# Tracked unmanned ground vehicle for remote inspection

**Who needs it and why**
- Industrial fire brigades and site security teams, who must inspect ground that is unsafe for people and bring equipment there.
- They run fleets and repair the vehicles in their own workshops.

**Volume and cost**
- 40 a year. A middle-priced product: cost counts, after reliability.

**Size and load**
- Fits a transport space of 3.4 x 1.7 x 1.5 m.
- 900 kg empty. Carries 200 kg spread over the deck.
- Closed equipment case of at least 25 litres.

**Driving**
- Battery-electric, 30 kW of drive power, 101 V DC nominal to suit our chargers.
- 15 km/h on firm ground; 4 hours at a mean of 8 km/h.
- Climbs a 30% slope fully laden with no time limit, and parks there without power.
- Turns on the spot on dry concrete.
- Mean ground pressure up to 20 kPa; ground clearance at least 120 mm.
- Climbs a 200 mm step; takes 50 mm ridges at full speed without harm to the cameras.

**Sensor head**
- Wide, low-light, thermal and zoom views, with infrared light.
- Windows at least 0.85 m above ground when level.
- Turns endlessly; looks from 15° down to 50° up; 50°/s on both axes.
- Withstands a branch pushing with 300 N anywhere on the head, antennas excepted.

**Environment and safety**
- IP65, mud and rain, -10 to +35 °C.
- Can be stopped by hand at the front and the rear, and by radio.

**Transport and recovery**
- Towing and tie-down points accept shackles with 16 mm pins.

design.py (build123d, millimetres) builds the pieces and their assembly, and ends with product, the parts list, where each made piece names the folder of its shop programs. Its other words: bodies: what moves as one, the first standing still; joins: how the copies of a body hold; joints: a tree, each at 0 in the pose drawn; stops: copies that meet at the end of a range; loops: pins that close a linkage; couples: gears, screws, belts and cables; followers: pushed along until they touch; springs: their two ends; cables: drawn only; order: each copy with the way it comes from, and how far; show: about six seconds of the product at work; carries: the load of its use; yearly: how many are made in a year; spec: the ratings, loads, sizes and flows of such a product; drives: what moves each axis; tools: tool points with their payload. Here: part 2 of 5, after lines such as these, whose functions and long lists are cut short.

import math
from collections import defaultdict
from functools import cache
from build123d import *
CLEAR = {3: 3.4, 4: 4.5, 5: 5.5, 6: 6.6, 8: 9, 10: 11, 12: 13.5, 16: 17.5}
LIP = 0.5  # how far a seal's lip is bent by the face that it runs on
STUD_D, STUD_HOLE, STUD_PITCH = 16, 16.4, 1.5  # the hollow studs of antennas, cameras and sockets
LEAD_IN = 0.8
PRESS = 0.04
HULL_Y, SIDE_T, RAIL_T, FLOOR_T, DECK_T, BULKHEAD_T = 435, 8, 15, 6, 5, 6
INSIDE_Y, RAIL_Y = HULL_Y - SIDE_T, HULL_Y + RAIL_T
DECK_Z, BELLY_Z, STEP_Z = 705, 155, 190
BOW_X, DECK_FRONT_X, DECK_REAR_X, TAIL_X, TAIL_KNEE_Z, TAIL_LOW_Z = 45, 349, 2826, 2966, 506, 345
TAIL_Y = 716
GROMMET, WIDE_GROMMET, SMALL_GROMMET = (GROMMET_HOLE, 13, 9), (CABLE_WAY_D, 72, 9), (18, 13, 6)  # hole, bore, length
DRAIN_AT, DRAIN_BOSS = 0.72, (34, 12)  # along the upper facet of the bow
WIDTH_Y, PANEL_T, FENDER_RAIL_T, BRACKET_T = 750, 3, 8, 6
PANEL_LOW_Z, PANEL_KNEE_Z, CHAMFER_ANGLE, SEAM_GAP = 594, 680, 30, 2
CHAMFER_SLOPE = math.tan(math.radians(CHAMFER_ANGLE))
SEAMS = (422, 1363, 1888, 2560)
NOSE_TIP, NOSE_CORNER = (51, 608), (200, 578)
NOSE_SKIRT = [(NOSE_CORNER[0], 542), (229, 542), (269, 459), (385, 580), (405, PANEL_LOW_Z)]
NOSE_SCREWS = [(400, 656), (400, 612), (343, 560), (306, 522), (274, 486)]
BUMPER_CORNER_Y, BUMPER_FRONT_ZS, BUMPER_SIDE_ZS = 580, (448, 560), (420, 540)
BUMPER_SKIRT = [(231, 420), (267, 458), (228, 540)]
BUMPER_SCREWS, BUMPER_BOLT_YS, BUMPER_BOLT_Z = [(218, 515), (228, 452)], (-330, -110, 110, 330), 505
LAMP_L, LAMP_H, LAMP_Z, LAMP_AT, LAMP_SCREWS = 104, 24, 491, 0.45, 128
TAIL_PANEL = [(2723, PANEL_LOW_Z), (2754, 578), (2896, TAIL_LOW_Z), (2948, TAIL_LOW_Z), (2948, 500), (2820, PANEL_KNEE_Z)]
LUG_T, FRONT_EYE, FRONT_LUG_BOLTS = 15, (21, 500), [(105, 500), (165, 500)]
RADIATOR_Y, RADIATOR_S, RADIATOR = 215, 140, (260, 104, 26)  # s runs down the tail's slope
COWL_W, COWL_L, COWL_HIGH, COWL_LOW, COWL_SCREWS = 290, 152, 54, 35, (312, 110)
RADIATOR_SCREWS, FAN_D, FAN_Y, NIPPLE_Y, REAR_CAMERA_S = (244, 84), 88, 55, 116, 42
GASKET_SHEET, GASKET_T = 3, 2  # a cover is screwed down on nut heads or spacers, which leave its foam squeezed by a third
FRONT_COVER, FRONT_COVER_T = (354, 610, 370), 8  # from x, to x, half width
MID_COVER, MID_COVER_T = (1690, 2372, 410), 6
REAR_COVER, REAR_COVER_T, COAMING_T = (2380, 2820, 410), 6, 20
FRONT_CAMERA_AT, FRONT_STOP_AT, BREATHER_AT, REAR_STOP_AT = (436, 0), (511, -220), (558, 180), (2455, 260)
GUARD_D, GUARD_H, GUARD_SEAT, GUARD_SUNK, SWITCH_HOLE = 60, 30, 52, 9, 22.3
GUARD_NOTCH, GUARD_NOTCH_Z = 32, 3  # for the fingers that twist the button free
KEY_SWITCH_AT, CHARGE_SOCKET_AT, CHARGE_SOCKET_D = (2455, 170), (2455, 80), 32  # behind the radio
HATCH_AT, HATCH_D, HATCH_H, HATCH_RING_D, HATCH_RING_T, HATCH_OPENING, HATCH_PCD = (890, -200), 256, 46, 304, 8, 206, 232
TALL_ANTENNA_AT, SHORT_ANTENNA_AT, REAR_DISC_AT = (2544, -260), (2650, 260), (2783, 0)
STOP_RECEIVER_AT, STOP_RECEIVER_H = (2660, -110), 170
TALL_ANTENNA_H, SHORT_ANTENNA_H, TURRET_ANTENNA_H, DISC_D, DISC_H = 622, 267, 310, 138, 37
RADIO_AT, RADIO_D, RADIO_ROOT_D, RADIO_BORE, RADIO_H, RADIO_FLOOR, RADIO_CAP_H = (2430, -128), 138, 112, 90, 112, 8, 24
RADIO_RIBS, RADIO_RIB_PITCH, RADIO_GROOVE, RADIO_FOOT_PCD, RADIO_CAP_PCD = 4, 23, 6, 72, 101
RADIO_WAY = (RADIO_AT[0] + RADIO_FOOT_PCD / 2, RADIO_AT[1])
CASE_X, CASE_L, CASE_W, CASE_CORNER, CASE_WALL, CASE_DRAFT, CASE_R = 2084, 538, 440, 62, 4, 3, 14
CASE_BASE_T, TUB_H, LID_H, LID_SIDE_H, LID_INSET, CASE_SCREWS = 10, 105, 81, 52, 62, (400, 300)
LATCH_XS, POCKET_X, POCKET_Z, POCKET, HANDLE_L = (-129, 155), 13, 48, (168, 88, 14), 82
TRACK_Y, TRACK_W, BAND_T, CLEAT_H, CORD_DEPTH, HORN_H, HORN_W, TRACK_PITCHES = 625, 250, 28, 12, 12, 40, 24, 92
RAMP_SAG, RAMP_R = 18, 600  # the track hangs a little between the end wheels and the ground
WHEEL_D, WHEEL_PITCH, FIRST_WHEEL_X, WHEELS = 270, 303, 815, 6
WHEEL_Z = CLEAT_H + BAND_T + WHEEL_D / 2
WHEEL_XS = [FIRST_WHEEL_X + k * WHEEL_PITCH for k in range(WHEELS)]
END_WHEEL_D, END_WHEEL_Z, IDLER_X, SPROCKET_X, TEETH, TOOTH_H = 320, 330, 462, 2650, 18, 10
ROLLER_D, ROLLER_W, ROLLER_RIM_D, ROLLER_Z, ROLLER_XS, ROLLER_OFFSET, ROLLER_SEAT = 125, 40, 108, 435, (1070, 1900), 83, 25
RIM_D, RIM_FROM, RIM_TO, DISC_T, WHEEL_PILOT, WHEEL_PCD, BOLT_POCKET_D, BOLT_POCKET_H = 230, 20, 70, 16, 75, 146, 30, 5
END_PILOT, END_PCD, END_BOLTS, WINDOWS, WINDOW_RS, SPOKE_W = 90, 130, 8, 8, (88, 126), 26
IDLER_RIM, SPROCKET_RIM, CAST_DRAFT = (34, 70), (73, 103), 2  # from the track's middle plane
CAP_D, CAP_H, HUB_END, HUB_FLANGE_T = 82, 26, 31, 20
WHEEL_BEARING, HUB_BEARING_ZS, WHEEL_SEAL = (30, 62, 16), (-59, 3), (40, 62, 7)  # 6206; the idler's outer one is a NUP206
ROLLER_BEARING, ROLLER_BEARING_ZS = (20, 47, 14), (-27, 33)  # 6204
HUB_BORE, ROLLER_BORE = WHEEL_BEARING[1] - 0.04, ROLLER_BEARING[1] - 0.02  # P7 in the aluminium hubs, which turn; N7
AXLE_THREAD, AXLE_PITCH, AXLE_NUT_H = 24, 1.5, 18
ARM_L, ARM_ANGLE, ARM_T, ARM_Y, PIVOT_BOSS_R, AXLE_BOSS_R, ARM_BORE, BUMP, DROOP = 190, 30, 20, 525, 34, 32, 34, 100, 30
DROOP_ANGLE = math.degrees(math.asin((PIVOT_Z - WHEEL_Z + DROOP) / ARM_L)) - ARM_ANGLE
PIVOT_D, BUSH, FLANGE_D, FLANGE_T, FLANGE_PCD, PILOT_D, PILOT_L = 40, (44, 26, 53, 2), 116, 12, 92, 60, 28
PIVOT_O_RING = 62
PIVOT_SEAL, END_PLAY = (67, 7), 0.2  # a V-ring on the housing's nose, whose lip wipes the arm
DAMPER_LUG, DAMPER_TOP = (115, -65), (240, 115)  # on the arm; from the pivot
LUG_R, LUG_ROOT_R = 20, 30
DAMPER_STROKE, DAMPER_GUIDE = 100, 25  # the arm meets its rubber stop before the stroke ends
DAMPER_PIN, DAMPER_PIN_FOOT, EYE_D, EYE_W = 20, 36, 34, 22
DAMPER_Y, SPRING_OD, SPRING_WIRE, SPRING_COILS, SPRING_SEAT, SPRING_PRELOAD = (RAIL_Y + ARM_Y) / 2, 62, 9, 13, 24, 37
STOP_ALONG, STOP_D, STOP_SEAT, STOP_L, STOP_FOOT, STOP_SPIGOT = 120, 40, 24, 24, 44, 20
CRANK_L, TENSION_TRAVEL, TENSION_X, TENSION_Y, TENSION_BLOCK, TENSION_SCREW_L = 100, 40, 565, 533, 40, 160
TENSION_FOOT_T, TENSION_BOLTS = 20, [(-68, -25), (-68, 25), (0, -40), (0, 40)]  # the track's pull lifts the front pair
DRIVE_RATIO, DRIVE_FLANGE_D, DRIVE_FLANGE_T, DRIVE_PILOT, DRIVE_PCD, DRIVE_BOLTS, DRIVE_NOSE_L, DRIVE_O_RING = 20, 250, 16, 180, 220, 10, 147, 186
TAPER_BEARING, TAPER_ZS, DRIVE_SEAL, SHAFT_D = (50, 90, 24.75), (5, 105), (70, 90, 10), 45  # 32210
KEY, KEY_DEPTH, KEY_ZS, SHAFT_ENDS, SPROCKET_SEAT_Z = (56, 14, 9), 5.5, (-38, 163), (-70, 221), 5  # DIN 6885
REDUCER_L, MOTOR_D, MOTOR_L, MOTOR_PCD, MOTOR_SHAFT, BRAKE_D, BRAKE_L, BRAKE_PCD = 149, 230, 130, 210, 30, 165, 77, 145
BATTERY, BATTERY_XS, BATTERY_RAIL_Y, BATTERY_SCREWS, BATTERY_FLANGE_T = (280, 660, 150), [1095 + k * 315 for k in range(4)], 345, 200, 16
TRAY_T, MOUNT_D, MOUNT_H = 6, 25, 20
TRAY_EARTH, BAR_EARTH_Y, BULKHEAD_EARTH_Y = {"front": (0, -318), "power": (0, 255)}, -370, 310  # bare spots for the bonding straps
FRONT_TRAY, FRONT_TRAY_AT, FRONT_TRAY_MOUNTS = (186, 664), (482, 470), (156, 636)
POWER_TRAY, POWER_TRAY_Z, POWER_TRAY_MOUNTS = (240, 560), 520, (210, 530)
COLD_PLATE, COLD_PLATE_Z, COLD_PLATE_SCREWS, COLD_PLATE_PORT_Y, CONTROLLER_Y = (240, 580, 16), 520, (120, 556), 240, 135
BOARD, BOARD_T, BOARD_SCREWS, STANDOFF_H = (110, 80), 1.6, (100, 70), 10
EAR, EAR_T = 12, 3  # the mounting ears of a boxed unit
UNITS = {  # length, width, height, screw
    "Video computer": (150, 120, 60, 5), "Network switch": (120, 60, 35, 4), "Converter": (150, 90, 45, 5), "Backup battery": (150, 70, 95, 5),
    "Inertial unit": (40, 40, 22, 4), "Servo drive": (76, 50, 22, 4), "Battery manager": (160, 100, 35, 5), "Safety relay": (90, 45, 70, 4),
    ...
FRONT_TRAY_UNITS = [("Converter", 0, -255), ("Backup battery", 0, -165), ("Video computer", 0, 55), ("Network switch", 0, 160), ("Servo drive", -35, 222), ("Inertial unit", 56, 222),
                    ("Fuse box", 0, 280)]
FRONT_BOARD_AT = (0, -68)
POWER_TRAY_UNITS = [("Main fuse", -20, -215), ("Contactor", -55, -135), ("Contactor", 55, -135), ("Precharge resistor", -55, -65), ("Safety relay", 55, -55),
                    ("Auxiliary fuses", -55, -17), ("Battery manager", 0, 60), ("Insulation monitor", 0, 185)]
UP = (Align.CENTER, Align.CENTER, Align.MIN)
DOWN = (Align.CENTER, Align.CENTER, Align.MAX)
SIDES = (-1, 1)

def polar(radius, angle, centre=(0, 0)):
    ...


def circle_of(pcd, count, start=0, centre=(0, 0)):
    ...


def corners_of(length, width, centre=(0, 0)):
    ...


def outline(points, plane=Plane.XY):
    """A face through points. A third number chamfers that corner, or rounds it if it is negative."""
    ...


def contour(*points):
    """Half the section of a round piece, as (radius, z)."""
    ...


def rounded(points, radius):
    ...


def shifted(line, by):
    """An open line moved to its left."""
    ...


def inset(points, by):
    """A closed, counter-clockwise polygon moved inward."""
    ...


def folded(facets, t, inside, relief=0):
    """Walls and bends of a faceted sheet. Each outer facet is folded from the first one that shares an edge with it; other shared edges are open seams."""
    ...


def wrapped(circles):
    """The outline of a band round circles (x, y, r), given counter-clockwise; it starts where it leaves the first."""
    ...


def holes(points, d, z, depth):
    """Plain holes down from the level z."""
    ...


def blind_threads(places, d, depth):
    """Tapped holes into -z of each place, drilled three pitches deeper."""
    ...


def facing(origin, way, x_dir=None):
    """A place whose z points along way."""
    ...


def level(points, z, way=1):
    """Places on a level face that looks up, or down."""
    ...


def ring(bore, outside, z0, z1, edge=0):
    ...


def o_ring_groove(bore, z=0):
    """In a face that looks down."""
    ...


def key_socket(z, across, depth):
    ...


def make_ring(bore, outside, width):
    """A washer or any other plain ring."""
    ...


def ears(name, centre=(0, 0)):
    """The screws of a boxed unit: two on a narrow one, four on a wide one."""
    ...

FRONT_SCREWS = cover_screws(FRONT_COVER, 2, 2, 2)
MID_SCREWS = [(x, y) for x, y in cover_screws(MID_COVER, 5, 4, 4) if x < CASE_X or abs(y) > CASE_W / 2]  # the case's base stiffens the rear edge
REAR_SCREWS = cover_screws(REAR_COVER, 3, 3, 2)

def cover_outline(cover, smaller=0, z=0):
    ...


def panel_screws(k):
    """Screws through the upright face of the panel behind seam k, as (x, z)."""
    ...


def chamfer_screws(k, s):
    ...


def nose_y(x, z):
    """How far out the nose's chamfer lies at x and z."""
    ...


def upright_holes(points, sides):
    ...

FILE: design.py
@cache
def make_tail_panel(s):
    x, y, lip = SEAMS[3] + SEAM_GAP / 2, WIDTH_Y, TAIL_Y + 3
    foot, knee, top = [(px, y, pz) for px, pz in TAIL_PANEL[3:]]
    rim = [(px, lip, pz) for px, pz in shifted(TAIL_PANEL[3:] + [(x, PANEL_KNEE_Z)], (lip - y) * CHAMFER_SLOPE)]
    edge_y, edge_z = polar(52, 180 - CHAMFER_ANGLE, (y, PANEL_KNEE_Z))
    with BuildPart() as panel:
        add(folded([[(x, y, PANEL_LOW_Z), *[(px, y, pz) for px, pz in TAIL_PANEL], (x, y, PANEL_KNEE_Z)],
                    [(x, y, PANEL_KNEE_Z), top, (top[0], edge_y, edge_z), (x, edge_y, edge_z)],
                    [top, knee, rim[1], rim[2]], [knee, foot, rim[0], rim[1]]], PANEL_T, (2700, 0, 400), relief=2.5))
        upright_holes(panel_screws(3), [1])
        with Locations(*chamfer_screws(3, 1)):
            Hole(CLEAR[5] / 2, PANEL_T + 1)
        if s < 0:
            mirror(about=Plane.XZ, mode=Mode.REPLACE)
    return panel.part


@cache
def make_nose_cover():
    x = SEAMS[0] - SEAM_GAP / 2
    knee_z = PANEL_KNEE_Z - (nose_y(x, PANEL_KNEE_Z) - WIDTH_Y) * -CHAMFER_SLOPE
    tip, brow, top, knee, corner = [(px, nose_y(px, pz), pz) for px, pz in (NOSE_TIP, (DECK_FRONT_X, DECK_Z), (x, DECK_Z), (x, knee_z), NOSE_CORNER)]
    half = [[tip, brow, top, knee, corner], [corner, *[(px, WIDTH_Y, pz) for px, pz in NOSE_SKIRT], (x, WIDTH_Y, PANEL_LOW_Z), knee]]
    other = [[(px, -py, pz) for px, py, pz in facet] for facet in half]
    with BuildPart() as cover:
        add(folded([[tip, brow, other[0][1], other[0][0]], *half, *other], PANEL_T, (400, 0, 400)))
        upright_holes(NOSE_SCREWS, SIDES)
    return cover.part


@cache
def make_brow():
    x, y = NOSE_TIP[0], nose_y(*NOSE_TIP) - 4
    front = [[(x, s * y, BUMPER_FRONT_ZS[1] - 16), (x, s * y, NOSE_TIP[1] - 4)] for s in SIDES]
    ends = [[(NOSE_CORNER[0] - 1, s * (WIDTH_Y - 8), z) for z in (NOSE_CORNER[1] - 4, BUMPER_SIDE_ZS[1] - 12)] for s in SIDES]
    with BuildPart() as brow:
        add(folded([front[0] + front[1][::-1], front[0] + ends[0], front[1] + ends[1]], PANEL_T, (400, 0, 550)))
    return brow.part


BUMPER_X = BOW_X - PANEL_T
BUMPER_WAY = Vector(NOSE_CORNER[0] - 4 - BUMPER_X, WIDTH_Y - BUMPER_CORNER_Y)
LAMPS = [facing((BUMPER_X + LAMP_AT * BUMPER_WAY.X, s * (BUMPER_CORNER_Y + LAMP_AT * BUMPER_WAY.Y), LAMP_Z), (-BUMPER_WAY.Y, s * BUMPER_WAY.X, 0), (BUMPER_WAY.X, s * BUMPER_WAY.Y, 0)) for s in SIDES]


@cache
def make_bumper():
    front = [[(BUMPER_X, s * BUMPER_CORNER_Y, z) for z in BUMPER_FRONT_ZS] for s in SIDES]
    corner = [[(BUMPER_X + BUMPER_WAY.X, s * WIDTH_Y, z) for z in BUMPER_SIDE_ZS[::-1]] for s in SIDES]
    skirt = [[(x, s * WIDTH_Y, z) for x, z in BUMPER_SKIRT] for s in SIDES]
    with BuildPart() as bumper:
        add(folded([front[0] + front[1][::-1], front[0] + corner[0], front[1] + corner[1], corner[0] + skirt[0], corner[1] + skirt[1]], PANEL_T, (400, 0, 500)))
        upright_holes(BUMPER_SCREWS, SIDES)
        with Locations(*[facing((BUMPER_X, y, BUMPER_BOLT_Z), (-1, 0, 0)) for y in BUMPER_BOLT_YS]):
            Hole(CLEAR[8] / 2, PANEL_T)
        with Locations(*[(BUMPER_X, s * (HULL_Y + LUG_T / 2), FRONT_EYE[1]) for s in SIDES]):
            Box(4 * PANEL_T, LUG_T + 2, 2 * FRONT_EYE[0] + 2, mode=Mode.SUBTRACT)
        with BuildSketch(*LAMPS):
            SlotOverall(LAMP_L + 1, LAMP_H + 1)
            with Locations(*[(s * LAMP_SCREWS / 2, 0) for s in SIDES]):
                Circle(CLEAR[4] / 2)
        extrude(amount=-PANEL_T, mode=Mode.SUBTRACT)
    return bumper.part


@cache
def make_lamp():
    with BuildPart() as lamp:
        with BuildSketch():
            SlotOverall(LAMP_SCREWS + 20, LAMP_H + 8)
        extrude(amount=3)
        with BuildSketch(Plane.XY.offset(-30)):
            SlotOverall(LAMP_L, LAMP_H)
        extrude(amount=33)
        holes([(s * LAMP_SCREWS / 2, 0) for s in SIDES], CLEAR[4], 3, 3)
    return lamp.part


@cache
def make_lamp_lens():
    with BuildPart() as lens:
        with BuildSketch(Plane.XY.offset(3)):
            SlotOverall(LAMP_L - 14, LAMP_H - 2)
        extrude(amount=3)
        chamfer(lens.edges().group_by(Axis.Z)[-1], 1.5)
    return lens.part


@cache
def make_drain_plug():
    end = -FLOOR_T - DRAIN_BOSS[1]
    with BuildPart() as plug:
        revolve(contour((0, end), (STUD_D / 2, end, 1), (STUD_D / 2, 0), (32, 0), (32, 14, 6), (0, 14)), Axis.Z)
        key_socket(14, 10, 8)
    return plug.part


@cache
def make_cowl():
    """x runs down the tail's slope."""
    x, wall = COWL_L / 2, 3
    profile = [(-x, 0), (x, 0), (x - 8, COWL_LOW), (-x + 26, COWL_HIGH), (-x, COWL_HIGH - 12)]
    with BuildPart() as cowl:
        extrude(outline(profile, Plane.XZ), COWL_W / 2, both=True)
        extrude(outline([(px, pz if pz > wall + 0.1 else 0) for px, pz in inset(profile, wall)], Plane.XZ), COWL_W / 2 - wall, both=True, mode=Mode.SUBTRACT)
        with Locations(*[(0, s * (COWL_W / 2 + 10), 0) for s in SIDES]):
            Box(COWL_L - 20, 20, 4, align=UP)
        holes(corners_of(*COWL_SCREWS[::-1]), CLEAR[5], 4, 4)
        with Locations((5, 0, 25)), GridLocations(19, 132, 6, 2):  # louvre slots
            Box(10, 120, COWL_HIGH, align=UP, mode=Mode.SUBTRACT)
    return cowl.part


@cache
def make_radiator():
    length, width, t = RADIATOR
    with BuildPart() as radiator:
        Box(width, length, t, align=UP)
        with Locations(*[(px, py, 3) for px, py in corners_of(RADIATOR_SCREWS[1] + 8, RADIATOR_SCREWS[0] + 4)]):
            Box(22, 18, t, align=UP, mode=Mode.SUBTRACT)
        holes(corners_of(*RADIATOR_SCREWS[::-1]), CLEAR[5], 3, 3)
        with Locations((0, 0, t)), GridLocations(10, 1, 9, 1):
            Box(4, length - 50, 3, align=DOWN, mode=Mode.SUBTRACT)
        with Locations(*[(0, s * FAN_Y) for s in SIDES]):
            Cylinder(FAN_D / 2 - 1, 22, align=DOWN)
        with Locations(*[(0, s * NIPPLE_Y) for s in SIDES]):
            Cylinder(6, 14, align=DOWN)
    return radiator.part


# ======================================================================== Deck fittings
@cache
def make_front_cover():
    with BuildPart() as cover:
        extrude(cover_outline(FRONT_COVER), FRONT_COVER_T)
        for points, d in ((FRONT_SCREWS, CLEAR[6]), ([FRONT_CAMERA_AT], STUD_HOLE), ([BREATHER_AT], 12), ([FRONT_STOP_AT], GUARD_SEAT + 0.4)):
            holes(points, d, FRONT_COVER_T, FRONT_COVER_T)
    return cover.part


@cache
def make_middle_cover():
    with BuildPart() as cover:
        extrude(cover_outline(MID_COVER), MID_COVER_T)
        holes(MID_SCREWS, CLEAR[6], MID_COVER_T, MID_COVER_T)
    return cover.part


@cache
def make_rear_cover():
    with BuildPart() as cover:
        extrude(cover_outline(REAR_COVER), REAR_COVER_T)
        for points, d in ((REAR_SCREWS, CLEAR[6]), ([TALL_ANTENNA_AT, SHORT_ANTENNA_AT, REAR_DISC_AT, STOP_RECEIVER_AT], STUD_HOLE), ([REAR_STOP_AT], GUARD_SEAT + 0.4),
                          (circle_of(RADIO_FOOT_PCD, 4, 45, RADIO_AT), 6), ([RADIO_WAY], SMALL_GROMMET[0]), ([KEY_SWITCH_AT], SWITCH_HOLE), ([CHARGE_SOCKET_AT], CHARGE_SOCKET_D + 0.4)):
            holes(points, d, REAR_COVER_T, REAR_COVER_T)
        with Locations(KEY_SWITCH_AT):  # the notch of a 22 mm panel cut-out
            Box(3.2, 13, REAR_COVER_T, align=(Align.CENTER, Align.MIN, Align.MIN), mode=Mode.SUBTRACT)
    return cover.part


@cache
def make_stop_guard():
    r, seat, floor = GUARD_D / 2, GUARD_SEAT / 2, -GUARD_SUNK - 3
    with BuildPart() as guard:
        revolve(contour((SWITCH_HOLE / 2, floor), (seat, floor, LEAD_IN), (seat, 0), (r, 0), (r, GUARD_H, 4), (seat - 3, GUARD_H, 0.5), (seat - 3, -GUARD_SUNK), (SWITCH_HOLE / 2, -GUARD_SUNK)), Axis.Z)
        with Locations((0, 0, GUARD_NOTCH_Z)):
            Box(GUARD_D, GUARD_NOTCH, GUARD_H, align=UP, mode=Mode.SUBTRACT)
    return guard.part


@cache
def make_stop_button(part):
    with BuildPart() as button:
        if part == "body":
            revolve(contour((0, -47), (10, -47), (10, -14), (11, -14), (11, 0), (14.75, 0), (14.75, 11), (8, 11), (8, 3), (0, 3)), Axis.Z)
        else:
            revolve(contour((0, 8), (7.9, 8), (7.9, 20), (20, 20), (20, 38, -8), (0, 38)), Axis.Z)
    return button.part


@cache
def make_key_switch(part):
    with BuildPart() as switch:
        if part == "head":
            revolve(contour((0, -16), (11, -16), (11, 0), (15, 0), (15, 9, 1.5), (9.65, 9), (9.65, 2), (0, 2)), Axis.Z)
            with Locations((0, 11.5)):
                Box(3, 2.4, 1.6, align=DOWN)
        elif part == "lock":
            revolve(contour((0, 2.1), (9.5, 2.1), (9.5, 10.5, 0.6), (0, 10.5)), Axis.Z)
            with Locations((0, 0, 4)):
                Box(2, 8, 7, align=UP, mode=Mode.SUBTRACT)
        else:
            with Locations((0, 0, -12)):
                Box(30, 34, 8, align=DOWN)
                Box(10, 40, 33, align=DOWN)
                Hole(11.02, 4)
    return switch.part


@cache
def make_charge_socket():
    r = CHARGE_SOCKET_D / 2
    with BuildPart() as socket:
        revolve(contour((0, -30), (r, -30, 1), (r, 0), (26, 0), (26, 4, 1), (22, 4), (22, 26, 3), (0, 26)), Axis.Z)
    return socket.part


def stud():
    """The hollow M16 stud of an antenna or camera."""
    Cylinder(STUD_D / 2, 16, align=DOWN)


@cache
def make_driving_camera():
    with BuildPart() as camera:
        Box(68, 56, 29, align=UP)
        fillet(camera.edges().filter_by(lambda e: e.center().Z > 1), 7)
        with Locations(facing((-34, 0, 14), (-1, 0, 0))):
            Hole(6.5, 3)
        stud()
    return camera.part


@cache
def make_breather():
    with BuildPart() as breather:
        revolve(contour((0, -10), (6, -10, 1), (6, 0), (8.5, 0), (8.5, 6), (5, 6), (5, 12), (8, 12), (8, 27, 1.5), (0, 27)), Axis.Z)
    return breather.part


@cache
def make_antenna(height, foot, foot_h, root, tip):
    with BuildPart() as antenna:
        revolve(contour((0, 0), (foot / 2, 0), (foot / 2, foot_h, -foot_h / 3), (root / 2, 1.3 * foot_h), (tip / 2, height, -0.4 * tip), (0, height)), Axis.Z)
        stud()
    return antenna.part


@cache
def make_disc_antenna():
    r = DISC_D / 2
    with BuildPart() as disc:
        revolve(contour((0, 0), (r - 24, 0), (r - 16, 4), (r - 16, 13), (r + 4, 26, -3), (r - 30, DISC_H, -40), (0, DISC_H)), Axis.Z)
        stud()
    return disc.part


@cache
def make_hatch():
    r, room = HATCH_D / 2, HATCH_OPENING / 2
    with BuildPart() as hatch:
        revolve(contour((0, HATCH_H - 10), (r - 75, HATCH_H - 10), (room, HATCH_H - 18, -6), (room, 0, 1), (r, 0, 1), (r, HATCH_H - 13, 4), (r - 75, HATCH_H, -200), (0, HATCH_H)), Axis.Z)
        holes(circle_of(HATCH_PCD, 4, 45), CLEAR[6], HATCH_H, HATCH_H)
        holes(circle_of(HATCH_PCD, 4, 45), 12, HATCH_H, HATCH_H - 21)
    return hatch.part


@cache
def make_radio_housing():
    r, root = RADIO_D / 2, RADIO_ROOT_D / 2
    grooves = [p for k in range(1, RADIO_RIBS) for z in [16 + k * RADIO_RIB_PITCH] for p in ((r, z - RADIO_GROOVE), (root, z - RADIO_GROOVE), (root, z), (r, z))]
    with BuildPart() as housing:
        revolve(contour((0, 0), (root, 0, 1), (root, 16), (r, 16, 2), *grooves, (r, RADIO_H, 2), (RADIO_BORE / 2, RADIO_H, LEAD_IN), (RADIO_BORE / 2, RADIO_FLOOR), (0, RADIO_FLOOR)), Axis.Z)
        holes(circle_of(RADIO_FOOT_PCD, 4, 45), CLEAR[6], RADIO_FLOOR, RADIO_FLOOR)
        holes([(RADIO_FOOT_PCD / 2, 0)], 14, RADIO_FLOOR, RADIO_FLOOR)
        holes(circle_of(60, 2, 90), 4, RADIO_FLOOR, RADIO_FLOOR)
        blind_threads(level(circle_of(RADIO_CAP_PCD, 3), RADIO_H), 5, 10)
    return housing.part


@cache
def make_radio_cap():
    r, pilot = RADIO_D / 2 - 3, RADIO_BORE / 2 - 0.1
    with BuildPart() as cap:
        revolve(contour((0, -3), (pilot, -3, LEAD_IN), (pilot, 0), (r, 0), (r, 9), (r - 22, RADIO_CAP_H - 6), (r - 28, RADIO_CAP_H), (0, RADIO_CAP_H)), Axis.Z)
        holes(circle_of(RADIO_CAP_PCD, 3), CLEAR[5], RADIO_CAP_H, RADIO_CAP_H)
        holes(circle_of(RADIO_CAP_PCD, 3), 10, RADIO_CAP_H, RADIO_CAP_H - 8)
    return cap.part


@cache
def make_radio():
    with BuildPart() as radio:
        Box(38, 48, 90, align=UP)
        Box(16, 72, EAR_T, align=UP)
        holes(circle_of(60, 2, 90), CLEAR[4], EAR_T, EAR_T)
    return radio.part


# ======================================================================== Deck case; tub and lid are drawn with the rim on z = 0 and the closed end up
CASE_LEAN = math.tan(math.radians(CASE_DRAFT))


def case_outline(smaller, z, radius=30):
    x, y, c = CASE_L / 2, CASE_W / 2, CASE_CORNER
    points = [(x, c - y), (x, y - c), (x - c, y), (c - x, y), (-x, y - c), (-x, c - y), (c - x, -y), (x - c, -y)]
    return outline(rounded(inset(points, smaller), radius), Plane.XY.offset(z))


@cache
def case_body(which, wall=0, below=0):
    """The outside of the tub or lid, or with wall the room inside it."""
    side, high = (TUB_H, TUB_H - wall) if which == "tub" else (LID_SIDE_H, LID_H - wall)
    foot = case_outline(wall - below * CASE_LEAN, -below, 30 - wall)
    with BuildPart() as body:
        if which == "tub":
            loft([foot, case_outline(wall + high * CASE_LEAN, high, 30 - wall)], ruled=True)
        else:
            knee = side - 0.6 * wall
            loft([foot, case_outline(wall + knee * CASE_LEAN, knee, 30 - wall), case_outline(LID_INSET + 0.2 * wall, high, 30 - wall)], ruled=True)
        fillet([e for e in body.edges() if e.bounding_box().min.Z > 1 and e.bounding_box().size.Z < 0.01], CASE_R - wall)
    return body.part


def case_wall(x, s, z):
    """A place on a long wall of the tub or lid: x along the case, y toward the closed end."""
    return facing((x, s * (CASE_W / 2 - z * CASE_LEAN), z), (0, s, CASE_LEAN), (-s, 0, 0))


LATCH_PLACES = [case_wall(x, s, 62) for s in SIDES for x in LATCH_XS]
KEEPER_PLACES = [case_wall(x, s, 14) for s in SIDES for x in LATCH_XS]
POCKET_PLACES = [case_wall(POCKET_X, s, POCKET_Z) for s in SIDES] + [facing((s * (CASE_L / 2 - POCKET_Z * CASE_LEAN), 0, POCKET_Z), (s, 0, CASE_LEAN), (0, s, 0)) for s in SIDES]
HANDLE_PLACES = [case_wall(POCKET_X, s, 20) for s in SIDES]
LATCH_RIVETS, KEEPER_RIVETS, POCKET_RIVETS, HANDLE_RIVETS = ([(-x, 0), (x, 0)] for x in (12, 16, 66, HANDLE_L / 2 - 7))
CASE_FITTINGS = {"tub": [(LATCH_PLACES, LATCH_RIVETS), (POCKET_PLACES, POCKET_RIVETS)], "lid": [(KEEPER_PLACES, KEEPER_RIVETS), (HANDLE_PLACES, HANDLE_RIVETS)]}


@cache
def make_case_half(which):
    with BuildPart() as half:
        add(case_body(which))
        add(case_body(which, CASE_WALL, 1), mode=Mode.SUBTRACT)
        with Locations(*[at * Pos(*p) for ats, rivets in CASE_FITTINGS[which] for at in ats for p in rivets]):
            Hole(2.1, CASE_WALL + 2)
        if which == "tub":
            holes(corners_of(*CASE_SCREWS), CLEAR[6], TUB_H, CASE_WALL)
    return half.part


@cache
def make_case_seal():
    with BuildPart() as seal:
        extrude(case_outline(-2, 0, 32), GASKET_SHEET)
        extrude(case_outline(10, 0, 20), GASKET_SHEET, mode=Mode.SUBTRACT)
    return seal.part


@cache
def make_case_base():
    with BuildPart() as base:
        with BuildSketch():
            with Locations((-14, 0)):
                RectangleRounded(CASE_L + 36, CASE_W - 20, 50)
            RectangleRounded(CASE_SCREWS[0] + 60, CASE_SCREWS[1] - 40, 30, mode=Mode.SUBTRACT)
        extrude(amount=CASE_BASE_T)
        holes(corners_of(*CASE_SCREWS), 6, CASE_BASE_T, CASE_BASE_T)
    return base.part


@cache
def make_latch():
    """A draw latch, shut; its hook lies on the keeper's lip."""
    with BuildPart() as latch:
        with Locations((0, -10)):
            Box(42, 56, 2, align=UP)
        with Locations((0, -24, 2)):
            Box(40, 28, 13, align=UP)
        with Locations((0, -59.15, 9.5)):
            Box(18, 62, 4, align=UP)
        with Locations((0, -88.15, 1)):
            Box(18, 4, 10, align=UP)
        holes(LATCH_RIVETS, 4.2, 2, 2)
    return latch.part


@cache
def make_keeper():
    with BuildPart() as keeper:
        Box(44, 14, 2, align=UP)
        with Locations((0, 3)):
            Box(20, 8, 11, align=UP)
        holes(KEEPER_RIVETS, 4.2, 2, 2)
    return keeper.part


@cache
def make_case_pocket():
    length, high, t = POCKET
    with BuildPart() as pocket:
        Box(length, high, t, align=UP)
        chamfer(pocket.edges().filter_by(lambda e: e.center().Z > 1), 5)
        with Locations((0, -5)):
            Box(length - 60, high, t - 3, align=UP, mode=Mode.SUBTRACT)
        holes(POCKET_RIVETS, 4.2, t, t)
        holes(POCKET_RIVETS, 14, t, t - 2)
    return pocket.part


@cache
def make_case_handle():
    with BuildPart() as handle:
        Box(HANDLE_L, 30, 2, align=UP)
        with Locations((0, 0, 2)):
            Box(HANDLE_L - 28, 30, 16, align=UP)
        with Locations((0, -4, 2)):
            Box(HANDLE_L - 36, 30, 12, align=UP, mode=Mode.SUBTRACT)
        holes(HANDLE_RIVETS, 4.2, 2, 2)
    return handle.part


# ======================================================================== Running gear; z of each piece points outboard
PIVOT_NOSE = ARM_Y - RAIL_Y - BUSH[3] - END_PLAY
PIVOT_CLIP_Z = -PILOT_L - BUSH[3] - END_PLAY  # from the rail's face
ROLLER_NOSE = ROLLER_BEARING_ZS[1] + ROLLER_BEARING[2]
DAMPER_FOOT = polar(math.hypot(*DAMPER_LUG), math.degrees(math.atan2(DAMPER_LUG[1], DAMPER_LUG[0])) - ARM_ANGLE)


def damper_length(lift):
    return math.dist(DAMPER_TOP, polar(math.hypot(*DAMPER_LUG), math.degrees(math.atan2(DAMPER_LUG[1], DAMPER_LUG[0])) - ARM_ANGLE + lift))


DAMPER_L, DAMPER_OPEN = damper_length(0), damper_length(-DROOP_ANGLE)
DAMPER_SHUT = DAMPER_OPEN - DAMPER_STROKE
SPRING_L = round(DAMPER_L - 2 * SPRING_SEAT, 1)

DAMPER_PIN_L = DAMPER_Y - RAIL_Y + EYE_W / 2 + END_PLAY


def flanged(bore, nose):
    """The outside of a housing that is bolted to the rail, between the two ends of its bore."""
    r = PILOT_D / 2
    return [(bore / 2, -PILOT_L, LEAD_IN), (r, -PILOT_L, 1), (r, 0), (FLANGE_D / 2, 0, 0.5), (FLANGE_D / 2, FLANGE_T, 1.5), (r, FLANGE_T, -3), (r, nose, 1), (bore / 2, nose, LEAD_IN)]


@cache
def make_pivot_housing():
    with BuildPart() as housing:
        revolve(contour(*flanged(BUSH[0], PIVOT_NOSE)), Axis.Z)
        holes(circle_of(FLANGE_PCD, 4, 45), CLEAR[10], FLANGE_T, FLANGE_T)
        o_ring_groove(PIVOT_O_RING)
    return housing.part


@cache
def make_pivot_seal():
    """z from the arm's inner face."""
    r, (outside, width) = PILOT_D / 2 - 0.7, PIVOT_SEAL  # it is stretched on
    with BuildPart() as seal:
        revolve(contour((r, -width), (outside / 2, -width, 1), (outside / 2, -3.5), (r + 2.2, -2.5), (outside / 2, LIP - 0.5), (outside / 2, LIP), (outside / 2 - 1, LIP), (r, -2)), Axis.Z)
    return seal.part


@cache
def make_roller_housing():
    seat, lower, upper = ROLLER_BORE / 2, ROLLER_BEARING_ZS[0] + ROLLER_BEARING[2], ROLLER_BEARING_ZS[1]
    with BuildPart() as housing:
        revolve(contour(*flanged(2 * seat, ROLLER_NOSE + 1), (seat, upper), (seat - 3.5, upper), (seat - 3.5, lower), (seat, lower)), Axis.Z)
        holes(circle_of(FLANGE_PCD, 4, 45), CLEAR[10], FLANGE_T, FLANGE_T)
        o_ring_groove(PIVOT_O_RING)
    return housing.part


@cache
def make_swing_arm():
    with BuildPart() as arm:
        with BuildSketch() as blank:
            add(Face(Wire(wrapped([(0, 0, PIVOT_BOSS_R), (ARM_L, 0, AXLE_BOSS_R)]))))
            add(Face(Wire(wrapped([(DAMPER_LUG[0], 0, LUG_ROOT_R), (*DAMPER_LUG, LUG_R)]))))
            fillet(blank.vertices().filter_by(lambda v: 0 < v.X - PIVOT_BOSS_R < ARM_L - 2 * PIVOT_BOSS_R and DAMPER_LUG[1] < v.Y < 0), LUG_R)
        extrude(amount=ARM_T)
        holes([(0, 0), (ARM_L, 0)], ARM_BORE, ARM_T, ARM_T)
        holes([DAMPER_LUG], 12, ARM_T, ARM_T)
    return arm.part


@cache
def make_idler_crank():
    with BuildPart() as crank:
        extrude(Face(Wire(wrapped([(0, 0, PIVOT_BOSS_R), (CRANK_L, 0, AXLE_BOSS_R)]))), ARM_T)
        holes([(0, 0), (CRANK_L, 0)], ARM_BORE, ARM_T, ARM_T)
    return crank.part


@cache
def make_pivot_shaft():
    """z from the arm's inner face."""
    r, stub, clip = PIVOT_D / 2 - 0.025, (ARM_BORE + PRESS) / 2, PIVOT_CLIP_Z + RAIL_Y - ARM_Y
    with BuildPart() as shaft:
        revolve(contour((0, clip - 7), (r, clip - 7, 1.5), (r, clip - 1.85), (18.75, clip - 1.85), (18.75, clip), (r, clip),  # groove for DIN 471 40 x 1.75
                        (r, 0), (stub, 0), (stub, ARM_T, 2), (0, ARM_T)), Axis.Z)
        holes([(0, 0)], 22, -20, -20 - clip + 7)
    return shaft.part


NUT_Z = HUB_BEARING_ZS[1] + WHEEL_BEARING[2]
SPINDLE_END = NUT_Z + AXLE_NUT_H + 3


@cache
def make_spindle():
    """z from the track's middle plane."""
    face, stub, land, seat = ARM_Y + ARM_T - TRACK_Y, (ARM_BORE + PRESS) / 2, WHEEL_SEAL[0] / 2, WHEEL_BEARING[0] / 2 - 0.008  # g6: the outer rings turn
    with BuildPart() as spindle:
        revolve(contour((0, face - ARM_T), (stub, face - ARM_T, 2), (stub, face), (land, face), (land, HUB_BEARING_ZS[0], 1), (seat, HUB_BEARING_ZS[0]),
                        (seat, NUT_Z - 4, LEAD_IN), (AXLE_THREAD / 2, NUT_Z - 4), (AXLE_THREAD / 2, SPINDLE_END, 1.2), (0, SPINDLE_END)), Axis.Z)
    return spindle.part


@cache
def make_bearing_spacer():
    with BuildPart() as spacer:
        revolve(ring(WHEEL_BEARING[0] + 1, WHEEL_BEARING[0] + 8, 0, HUB_BEARING_ZS[1] - HUB_BEARING_ZS[0] - WHEEL_BEARING[2], 0.5), Axis.Z)
    return spacer.part


def hub_outside(pilot, pcd):
    """A hub's flange and pilot, from its barrel to its outer end."""
    r, back = pcd / 2 + 11, -DISC_T - HUB_FLANGE_T
    return [(r, back, 1), (r, -DISC_T, 0.5), (pilot / 2 - 0.03, -DISC_T), (pilot / 2 - 0.03, HUB_END, 1), (HUB_BORE / 2, HUB_END, LEAD_IN)]


@cache
def make_hub(pilot, pcd, bolts):
    seat, barrel, end = HUB_BORE / 2, 38, HUB_BEARING_ZS[0] - WHEEL_SEAL[2] - 4
    shoulders = HUB_BEARING_ZS[1], HUB_BEARING_ZS[0] + WHEEL_BEARING[2]
    with BuildPart() as hub:
        revolve(contour((seat, end, LEAD_IN), (barrel, end, 1), (barrel, -DISC_T - HUB_FLANGE_T, -4), *hub_outside(pilot, pcd),
                        (seat, shoulders[0]), (seat - 4, shoulders[0]), (seat - 4, shoulders[1]), (seat, shoulders[1])), Axis.Z)
        holes(circle_of(pcd, bolts), 10, -DISC_T, HUB_FLANGE_T)
    return hub.part


def make_wheel_hub():
    return make_hub(WHEEL_PILOT, WHEEL_PCD, 4)


def make_idler_hub():
    return make_hub(END_PILOT, END_PCD, END_BOLTS)


@cache
def make_hub_cap():
    r, plug = CAP_D / 2, HUB_BORE / 2 + PRESS
    with BuildPart() as cap:
        revolve(contour((plug - 4, -9), (plug, -9, LEAD_IN), (plug, 0), (r, 0, 0.5), (r, CAP_H, -12), (0, CAP_H), (0, CAP_H - 6), (plug - 4, CAP_H - 6)), Axis.Z)
    return cap.part


@cache
def make_wheel_disc():
    r, rim = WHEEL_PILOT / 2, RIM_D / 2
    with BuildPart() as disc:
        revolve(contour((r, 0, LEAD_IN), (rim - 31, 0), (rim - 21, RIM_FROM - 6), (rim - 11, RIM_FROM), (rim, RIM_FROM), (rim, RIM_TO), (rim - 9, RIM_TO),
                        (rim - 11, RIM_FROM + 12, -6), (rim - 26, DISC_T), (r, DISC_T, LEAD_IN)), Axis.Z)
        holes(circle_of(WHEEL_PCD, 4), CLEAR[10], DISC_T, DISC_T)
        holes(circle_of(WHEEL_PCD, 4), BOLT_POCKET_D, DISC_T, BOLT_POCKET_H)
        holes(circle_of(WHEEL_PCD, 4, 45), 9, DISC_T, DISC_T)
    return disc.part


@cache
def make_tyre(rim, outside, z0, z1):
    with BuildPart() as tyre:
        revolve(contour((rim / 2, z0), (outside / 2, z0, -4), (outside / 2, z1, -4), (rim / 2, z1)), Axis.Z)
    return tyre.part


def make_wheel_tyre():
    return make_tyre(RIM_D, WHEEL_D, RIM_FROM, RIM_TO)


def make_roller_tyre():
    return make_tyre(ROLLER_RIM_D, ROLLER_D, 0, ROLLER_W)


@cache
def spoked_casting(rim, teeth):
    """Half an idler or sprocket as it is cast, parted at the back of its rim."""
    (z0, z1), r, web, lean = rim, END_WHEEL_D / 2, WINDOW_RS[0] - 8, math.tan(math.radians(CAST_DRAFT))
    inner, outer = WINDOW_RS
    edge = [math.degrees(math.asin(SPOKE_W / 2 / k)) for k in WINDOW_RS]
    half = 180 / WINDOWS
    with BuildPart() as casting:
        revolve(contour((0, 0), (web + 4, 0), (outer + 8, z0), (r, z0), (r - (z1 - z0) * lean, z1, -2), (outer + 9, z1, -3), (outer + 7, z0 + 15, -8), (web, DISC_T), (0, DISC_T)), Axis.Z)
        window = [(*polar(inner, edge[0] - half), -9), (*polar(outer, edge[1] - half), -7), (outer + 2, 0, -60), (*polar(outer, half - edge[1]), -7), (*polar(inner, half - edge[0]), -9)]
        for way, reach in ((1, z1 - z0 + 1), (-1, z0 + 1)):
            waist = outline(window, Plane.XY.offset(z0))
            mouth = outline([(*p, w[2] - reach * lean) for p, w in zip(inset([p[:2] for p in window], -reach * lean), window)], Plane.XY.offset(z0 + way * reach))
            opening = loft([waist, mouth], ruled=True, mode=Mode.PRIVATE)
            with PolarLocations(0, WINDOWS, half):
                add(opening, mode=Mode.SUBTRACT)
        if teeth:
            flank = [(r - 6, -13), (r + TOOTH_H, -6), (r + TOOTH_H, 6), (r - 6, 13)]
            tooth = loft([outline(flank, Plane.XY.offset(z0)), outline(inset(flank, (z1 - z0 - 2) * lean), Plane.XY.offset(z1 - 2))], ruled=True, mode=Mode.PRIVATE)
            with PolarLocations(0, teeth):
                add(tooth)
    return casting.part


@cache
def make_spoked_disc(rim, teeth):
    with BuildPart() as disc:
        add(spoked_casting(rim, teeth))
        holes([(0, 0)], END_PILOT, DISC_T, DISC_T)
        holes(circle_of(END_PCD, END_BOLTS), CLEAR[10], DISC_T, DISC_T)
    return disc.part


def make_idler_disc():
    return make_spoked_disc(IDLER_RIM, 0)


def make_sprocket_disc():
    return make_spoked_disc(SPROCKET_RIM, TEETH)


@cache
def make_roller():
    r, bore = ROLLER_RIM_D / 2, ROLLER_SEAT / 2
    with BuildPart() as roller:
        revolve(contour((bore, 0, LEAD_IN), (r, 0), (r, ROLLER_W), (r - 20, ROLLER_W, 1), (r - 26, ROLLER_W - 8), (bore, ROLLER_W - 8, LEAD_IN)), Axis.Z)
        holes(circle_of(2 * r - 20, 8), 7, ROLLER_W, ROLLER_W)
    return roller.part


@cache
def make_roller_axle():
    """z from the rail's face."""
    journal, seat, middle, clip = ROLLER_BEARING[0] / 2 - 0.004, ROLLER_SEAT / 2 + PRESS, TRACK_Y - RAIL_Y, ROLLER_BEARING_ZS[0] - 0.1
    with BuildPart() as axle:
        revolve(contour((0, clip - 6), (journal, clip - 6, 1), (journal, clip - 1.3), (9.5, clip - 1.3), (9.5, clip), (journal, clip),  # groove for DIN 471 20 x 1.2
                        (journal, ROLLER_NOSE), (seat, ROLLER_NOSE, LEAD_IN), (seat, middle - ROLLER_OFFSET), (15, middle - ROLLER_OFFSET), (15, middle + ROLLER_OFFSET),
                        (seat, middle + ROLLER_OFFSET), (seat, middle + ROLLER_OFFSET + ROLLER_W - 4, 1.5), (0, middle + ROLLER_OFFSET + ROLLER_W - 4)), Axis.Z)
    return axle.part


STOP_Z = ARM_Y + (ARM_T - STOP_L) / 2 - RAIL_Y


@cache
def make_stop_post():
    spigot, foot, seat = STOP_SPIGOT / 2, STOP_FOOT / 2, STOP_SEAT / 2 - 0.05
    with BuildPart() as post:
        revolve(contour((0, 1 - RAIL_T), (spigot, 1 - RAIL_T, 1), (spigot, 0), (foot, 0, 0.5), (foot, 16), (15, STOP_Z), (seat, STOP_Z), (seat, STOP_Z + STOP_L, 1), (0, STOP_Z + STOP_L)), Axis.Z)
    return post.part


def make_stop_rubber():
    return make_ring(STOP_SEAT, STOP_D, STOP_L)


@cache
def make_damper_pin():
    """A sleeve on a wide foot: it takes the damper's bending, and its screw only clamps it."""
    bore, foot, journal, shoulder = 6.25, DAMPER_PIN_FOOT / 2, DAMPER_PIN / 2 - 0.025, DAMPER_PIN_L - EYE_W - 2 * END_PLAY
    with BuildPart() as pin:
        revolve(contour((bore, 0), (foot, 0, 0.5), (foot, 4), (13, shoulder), (journal, shoulder), (journal, DAMPER_PIN_L, 0.5), (bore, DAMPER_PIN_L)), Axis.Z)
    return pin.part


def damper_eye():
    """The eye of a damper and the spring's seat; the pin lies along y."""
    with Locations(facing((0, 0, 0), (0, 1, 0))):
        Cylinder(EYE_D / 2, EYE_W)
        Hole(DAMPER_PIN / 2 + 0.01, EYE_W)
    revolve(contour((0, 14), (9, 14), (SPRING_OD / 2, SPRING_SEAT - 4), (SPRING_OD / 2, SPRING_SEAT), (0, SPRING_SEAT)), Axis.Z)


@cache
def make_damper_body():
    """z from the upper eye toward the arm. The piston meets the rod guide at full droop."""
    guide, spigot = DAMPER_SHUT - SPRING_SEAT - 1, SPRING_OD / 2 - SPRING_WIRE + PRESS / 2  # it centres the spring
    with BuildPart() as body:
        damper_eye()
        revolve(contour((17, SPRING_SEAT), (spigot, SPRING_SEAT), (spigot, SPRING_SEAT + 7, 1), (20, SPRING_SEAT + 7), (20, guide, 1.5), (7.05, guide), (7.05, guide - DAMPER_GUIDE), (17, guide - DAMPER_GUIDE)), Axis.Z)
    return body.part


@cache
def make_damper_rod():
    """z from the lower eye toward the hull."""
    under, top = DAMPER_OPEN - (DAMPER_SHUT - SPRING_SEAT - 1 - DAMPER_GUIDE), DAMPER_SHUT - SPRING_SEAT
    with BuildPart() as rod:
        revolve(contour((0, SPRING_SEAT - 11), (6, SPRING_SEAT - 11, 1), (6, SPRING_SEAT), (7, SPRING_SEAT), (7, under), (16.95, under), (16.95, top), (0, top)), Axis.Z)
    return rod.part


@cache
def make_damper_end():
    """The lower eye, which is screwed on the rod once the spring is on."""
    with BuildPart() as end:
        damper_eye()
        holes([(0, 0)], 12, SPRING_SEAT, 12)
    return end.part


def make_wheel_spring():
    return make_ring(SPRING_OD - 2 * SPRING_WIRE, SPRING_OD, SPRING_L)


@cache
def make_tension_block():
    """z from the rail's face; the screw lies along x."""
    w, axis = TENSION_BLOCK / 2, TENSION_Y - RAIL_Y
    with BuildPart() as block:
        with Locations((0, 0, TENSION_FOOT_T)):
            Box(TENSION_BLOCK, TENSION_BLOCK, axis + w - TENSION_FOOT_T, align=UP)
        with Locations(facing((w, 0, axis), (1, 0, 0))):
            Hole(10, TENSION_BLOCK)
    return block.part


@cache
def make_tension_foot():
    (toe, narrow), (_, wide), edge, heel = TENSION_BOLTS[1], TENSION_BOLTS[3], 17, TENSION_BLOCK / 2 + 8
    half = [(toe - edge, narrow + edge, -12), (-2 * heel, narrow + edge, -12), (-heel, wide + edge, -12), (heel, wide + edge, -12)]
    with BuildPart() as foot:
        extrude(outline(half + [(x, -y, r) for x, y, r in half[::-1]]), TENSION_FOOT_T)
        holes(TENSION_BOLTS, CLEAR[12], TENSION_FOOT_T, TENSION_FOOT_T)
    return foot.part


def sagging(first, second):
    """Two wheels, and between them the circle that the track hangs on."""
    run = wrapped([first, second])[0]
    outward = run.tangent_at(0).cross(Vector(0, 0, 1))
    return [first, (*tuple(run.position_at(0.5) + outward * (RAMP_SAG - RAMP_R))[:2], RAMP_R), second]


TRACK_WHEELS = [*[(x, ROLLER_Z, ROLLER_D / 2) for x in ROLLER_XS[::-1]], *sagging((IDLER_X, END_WHEEL_Z, END_WHEEL_D / 2), (WHEEL_XS[0], WHEEL_Z, WHEEL_D / 2)),
                *sagging((WHEEL_XS[-1], WHEEL_Z, WHEEL_D / 2), (SPROCKET_X, END_WHEEL_Z, END_WHEEL_D / 2))]


def track_line(out):
    return wrapped([(x, z, r + out) for x, z, r in TRACK_WHEELS[-1:] + TRACK_WHEELS[:-1]])


@cache
def track_links():
    """A place on the cord at each pitch, x along the track and y inward. One lies at the back of the sprocket."""
    edges = track_line(CORD_DEPTH)
    total, start = sum(e.length for e in edges), edges[-1].position_at(1) - Vector(SPROCKET_X, END_WHEEL_Z)
    first, links = -math.atan2(start.Y, start.X) * start.length, []
    for k in range(TRACK_PITCHES):
        run = (first + k * total / TRACK_PITCHES) % total
        for edge in edges:
            if run < edge.length:
                links.append(Plane(edge.position_at(run / edge.length), edge.tangent_at(run / edge.length), (0, 0, 1)))
                break
            run -= edge.length
    return links


@cache
def make_track():
    """A corded rubber band with cleats, guide horns and pockets for the sprocket's teeth; drawn as (x, z)."""
    tread, face, half = CORD_DEPTH - BAND_T, CORD_DEPTH, TRACK_W / 2

    def each(points, z):
        return [outline(points, link.offset(z)) for link in track_links()]

    with BuildPart() as track:
        with BuildSketch(Plane.XY.offset(-half)):
            add(Face(Wire(track_line(BAND_T)), [Wire(track_line(0))]))
            add(each([(-19, tread + 2), (-7, tread - CLEAT_H), (7, tread - CLEAT_H), (19, tread + 2)], 0))
        extrude(amount=TRACK_W)
        extrude(each([(-14, face - 2), (-12, face + 14), (-4, face + HORN_H), (4, face + HORN_H), (12, face + 14), (14, face - 2)], -HORN_W / 2), HORN_W)
        pocket, joint = [(-16, face + 3), (-9, face - TOOTH_H - 2), (9, face - TOOTH_H - 2), (16, face + 3)], [(27, face + 8), (27, tread - 3), (33, tread - 3), (33, face + 8)]
        extrude(each(pocket, SPROCKET_RIM[0] - 2) + each(pocket, -SPROCKET_RIM[1] - 2), SPROCKET_RIM[1] - SPROCKET_RIM[0] + 4, mode=Mode.SUBTRACT)
        extrude(each(joint, half - 12) + each(joint, -half), 12, mode=Mode.SUBTRACT)
    return track.part


# ======================================================================== Track drive; z from the outer face of the hull's side
HUB_Z = TRACK_Y - HULL_Y


@cache
def make_drive_housing():
    seat, nose, pilot = (TAPER_BEARING[1] - 1.5 * PRESS) / 2, 57, DRIVE_PILOT / 2 - 0.03
    shoulders = TAPER_ZS[1], TAPER_ZS[0] + TAPER_BEARING[2]
    with BuildPart() as housing:
        revolve(contour((seat, -SIDE_T - 4, 1), (pilot, -SIDE_T - 4, 1), (pilot, 0), (DRIVE_FLANGE_D / 2, 0, 0.5), (DRIVE_FLANGE_D / 2, DRIVE_FLANGE_T, 2), (nose + 22, DRIVE_FLANGE_T),
                        (nose, DRIVE_FLANGE_T + 35), (nose, DRIVE_NOSE_L, 2), (seat, DRIVE_NOSE_L, 1), (seat, shoulders[0]), (seat - 5, shoulders[0]), (seat - 5, shoulders[1]), (seat, shoulders[1])), Axis.Z)
        holes(circle_of(DRIVE_PCD, DRIVE_BOLTS), CLEAR[12], DRIVE_FLANGE_T, DRIVE_FLANGE_T)
        o_ring_groove(DRIVE_O_RING)
    return housing.part


KEY_PLACES = [facing((SHAFT_D / 2 - KEY_DEPTH, 0, z), (1, 0, 0), (0, 0, 1)) for z in KEY_ZS]


@cache
def make_drive_shaft():
    r, seat, hub_from, hub_to = SHAFT_D / 2 - 0.01, (TAPER_BEARING[0] + PRESS) / 2, TAPER_ZS[1] + TAPER_BEARING[2] - 2, HUB_Z + SPROCKET_SEAT_Z - 2
    with BuildPart() as shaft:
        revolve(contour((0, SHAFT_ENDS[0]), (r, SHAFT_ENDS[0], 1.5), (r, -5), (30, -5, 1), (30, TAPER_ZS[0], 0.5), (seat, TAPER_ZS[0]), (seat, hub_from, LEAD_IN), (r, hub_from),
                        (r, hub_to, LEAD_IN), (AXLE_THREAD / 2, hub_to), (AXLE_THREAD / 2, SHAFT_ENDS[1], 1.2), (0, SHAFT_ENDS[1])), Axis.Z)
        with BuildSketch(*KEY_PLACES):
            SlotOverall(*KEY[:2])
        extrude(amount=KEY[2], mode=Mode.SUBTRACT)
    return shaft.part


@cache
def make_key():
    with BuildPart() as key:
        with BuildSketch():
            SlotOverall(*KEY[:2])
        extrude(amount=KEY[2])
    return key.part


def keyway(bore, width, over, z0, z1):
    with Locations((0, 0, z0)):
        Box(bore / 2 + over, width, z1 - z0, align=(Align.MIN, Align.CENTER, Align.MIN), mode=Mode.SUBTRACT)


@cache
def make_sprocket_hub():
    """z from the track's middle plane."""
    end, land = TAPER_ZS[1] + TAPER_BEARING[2] - HUB_Z, DRIVE_SEAL[0] / 2
    with BuildPart() as hub:
        revolve(contour((SHAFT_D / 2, end, LEAD_IN), (land - 4, end), (land - 4, end + 1.5), (land, end + 1.5, 1.5), (land, -DISC_T - HUB_FLANGE_T, -3), *hub_outside(END_PILOT, END_PCD),
                        (HUB_BORE / 2, SPROCKET_SEAT_Z), (SHAFT_D / 2, SPROCKET_SEAT_Z)), Axis.Z)
        keyway(SHAFT_D, KEY[1], 3.8, end, SPROCKET_SEAT_Z)
        holes(circle_of(END_PCD, END_BOLTS), 10, -DISC_T, HUB_FLANGE_T)
    return hub.part


REDUCER_Z = -SIDE_T - REDUCER_L
MOTOR_Z = REDUCER_Z - MOTOR_L


@cache
def make_reducer(part):
    face, r, split = -SIDE_T, DRIVE_FLANGE_D / 2, REDUCER_Z + 56
    with BuildPart() as reducer:
        if part == "housing":
            revolve(contour((25.3, REDUCER_Z), (MOTOR_D / 2, REDUCER_Z), (MOTOR_D / 2, REDUCER_Z + 12), (94, REDUCER_Z + 12), (94, face - 20), (r, face - 20), (r, face), (DRIVE_PILOT / 2, face),
                            (DRIVE_PILOT / 2, face - 5), (40.3, face - 5), (40.3, face - 30), (80.3, face - 30), (80.3, split), (25.3, split)), Axis.Z)
            holes(circle_of(DRIVE_PCD, DRIVE_BOLTS), 12, face, 20)
            holes(circle_of(MOTOR_PCD, 4, 18), CLEAR[8], REDUCER_Z + 12, 12)
        elif part == "output":
            revolve(contour((0, split + 20.3), (32.3, split + 20.3), (32.3, split + 0.3), (80, split + 0.3), (80, face - 30.3), (40, face - 30.3), (40, face + 2), (SHAFT_D / 2, face + 2, LEAD_IN), (SHAFT_D / 2, SHAFT_ENDS[0] - 2), (0, SHAFT_ENDS[0] - 2)), Axis.Z)
            keyway(SHAFT_D, KEY[1], 3.8, SHAFT_ENDS[0] - 2, face + 2)
        else:
            revolve(contour((MOTOR_SHAFT / 2, REDUCER_Z + 2, LEAD_IN), (25, REDUCER_Z + 2), (25, split + 0.1), (32, split + 0.1), (32, split + 20), (0, split + 20), (0, split - 6), (MOTOR_SHAFT / 2, split - 6)), Axis.Z)
            keyway(MOTOR_SHAFT, 8, 3.3, REDUCER_Z, split - 6)
    return reducer.part


@cache
def make_drive_motor(part):
    r, shaft = MOTOR_D / 2, MOTOR_SHAFT / 2 - 0.01
    with BuildPart() as motor:
        if part == "case":
            revolve(contour((shaft + 0.3, MOTOR_Z), (r, MOTOR_Z, 8), (r, REDUCER_Z, 1), (shaft + 0.3, REDUCER_Z), (shaft + 0.3, REDUCER_Z - 52), (95.5, REDUCER_Z - 52), (95.5, MOTOR_Z + 52), (shaft + 0.3, MOTOR_Z + 52)), Axis.Z)
            with Locations((-r + 6, 0, MOTOR_Z + MOTOR_L / 2)):  # terminal box
                Box(30, 90, 90, align=(Align.MAX, Align.CENTER, Align.CENTER))
            holes(circle_of(MOTOR_PCD, 4, 18), 8, REDUCER_Z, 16)
            holes(circle_of(BRAKE_PCD, 3), 8, MOTOR_Z + 16, 16)
        else:
            revolve(contour((0, MOTOR_Z - 42), (shaft, MOTOR_Z - 42, 1), (shaft, MOTOR_Z + 52.5), (95, MOTOR_Z + 52.5), (95, REDUCER_Z - 52.5), (shaft, REDUCER_Z - 52.5), (shaft, REDUCER_Z + 48, 1), (0, REDUCER_Z + 48)), Axis.Z)
            with Locations((shaft, 0, REDUCER_Z + 26), (shaft, 0, MOTOR_Z - 24)):  # its two keys
                Box(6, 8, 30)
    return motor.part


@cache
def make_parking_brake(part):
    r, back = BRAKE_D / 2, MOTOR_Z - BRAKE_L
    with BuildPart() as brake:
        if part == "body":
            revolve(contour((26, back), (r, back, 2), (r, MOTOR_Z), (26, MOTOR_Z), (26, MOTOR_Z - 10.9), (62, MOTOR_Z - 10.9), (62, MOTOR_Z - 22.1), (26, MOTOR_Z - 22.1)), Axis.Z)
            holes(circle_of(BRAKE_PCD, 3), 8.4, MOTOR_Z, BRAKE_L)
        else:
            revolve(contour((MOTOR_SHAFT / 2, MOTOR_Z - 41), (24, MOTOR_Z - 41), (24, MOTOR_Z - 22), (61, MOTOR_Z - 22), (61, MOTOR_Z - 11), (24, MOTOR_Z - 11), (24, MOTOR_Z - 6), (MOTOR_SHAFT / 2, MOTOR_Z - 6)), Axis.Z)
            keyway(MOTOR_SHAFT, 8, 3.3, MOTOR_Z - 41, MOTOR_Z - 6)
    return brake.part


# ======================================================================== Electrics
@cache
def make_unit(name):
    """A boxed unit with two mounting ears, and a plug or a pair of studs on top."""
    length, width, high, screw = UNITS[name]
    with BuildPart() as unit:
        Box(length + 2 * EAR, width, EAR_T, align=UP)
        if name in ("Contactor", "Coolant pump"):
            Cylinder(width / 2, high, align=UP)
        else:
            Box(length, width, high, align=UP)
            fillet(unit.edges().filter_by(Axis.Z).filter_by(lambda e: e.center().Z > EAR_T), 3)
        with Locations((0, 0, high)):
            if name in ("Contactor", "Main fuse", "Service disconnect", "Coolant pump", "Coolant tank", "Backup battery", "Precharge resistor"):
                with GridLocations(length / 2, 1, 2, 1):
                    Cylinder(5, 8, align=UP)
            elif name == "Motor controller":
                with GridLocations(1, 40, 1, 5):
                    Cylinder(8, 8, align=UP)
                with Locations((65, 0)):
                    Box(14, 90, 8, align=UP)
            else:
                Box(0.6 * length, 14, 8, align=UP)
        holes(ears(name), CLEAR[screw], EAR_T, EAR_T)
    return unit.part


@cache
def make_battery_module():
    length, width, high = BATTERY
    with BuildPart() as module:
        Box(length, width, high, align=UP)
        fillet(module.edges().filter_by(Axis.Z), 10)
        Box(length - 40, 2 * BATTERY_RAIL_Y + 28, BATTERY_FLANGE_T, align=UP)
        with Locations(*[(s * 80, -280, high) for s in SIDES]):
            Cylinder(12, 14, align=UP)
        with Locations((0, 280, high)):
            Box(40, 20, 14, align=UP)
        holes(corners_of(BATTERY_SCREWS, 2 * BATTERY_RAIL_Y), 8, BATTERY_FLANGE_T, BATTERY_FLANGE_T)
    return module.part


@cache
def make_tray(which):
    size, mounts, units = (FRONT_TRAY, FRONT_TRAY_MOUNTS, FRONT_TRAY_UNITS) if which == "front" else (POWER_TRAY, POWER_TRAY_MOUNTS, POWER_TRAY_UNITS)
    with BuildPart() as tray:
        with BuildSketch():
            RectangleRounded(*size, 10)
        extrude(amount=TRAY_T)
        holes(corners_of(*mounts), CLEAR[6], TRAY_T, TRAY_T)
        holes([TRAY_EARTH[which]], 6, TRAY_T, TRAY_T)
        for name, x, y in units:
            holes(ears(name, (x, y)), UNITS[name][3], TRAY_T, TRAY_T)
        if which == "front":
            holes(corners_of(*BOARD_SCREWS, FRONT_BOARD_AT), 3, TRAY_T, TRAY_T)
    return tray.part


COLD_PLATE_THREADS = [p for s in SIDES for p in ears("Motor controller", (0, s * CONTROLLER_Y))]


@cache
def make_cold_plate():
    with BuildPart() as plate:
        Box(*COLD_PLATE, align=UP)
        with Locations(*[facing((-COLD_PLATE[0] / 2, s * COLD_PLATE_PORT_Y, COLD_PLATE[2] / 2), (-1, 0, 0)) for s in SIDES]):
            Cylinder(6, 20, align=UP)
        holes(corners_of(*COLD_PLATE_SCREWS), CLEAR[6], COLD_PLATE[2], COLD_PLATE[2])
        holes(COLD_PLATE_THREADS, 6, COLD_PLATE[2], 12)
    return plate.part


@cache
def make_control_board():
    with BuildPart() as board:
        with BuildSketch():
            Rectangle(*BOARD)
        extrude(amount=BOARD_T)
        holes(corners_of(*BOARD_SCREWS), 3.2, BOARD_T, BOARD_T)
    return board.part
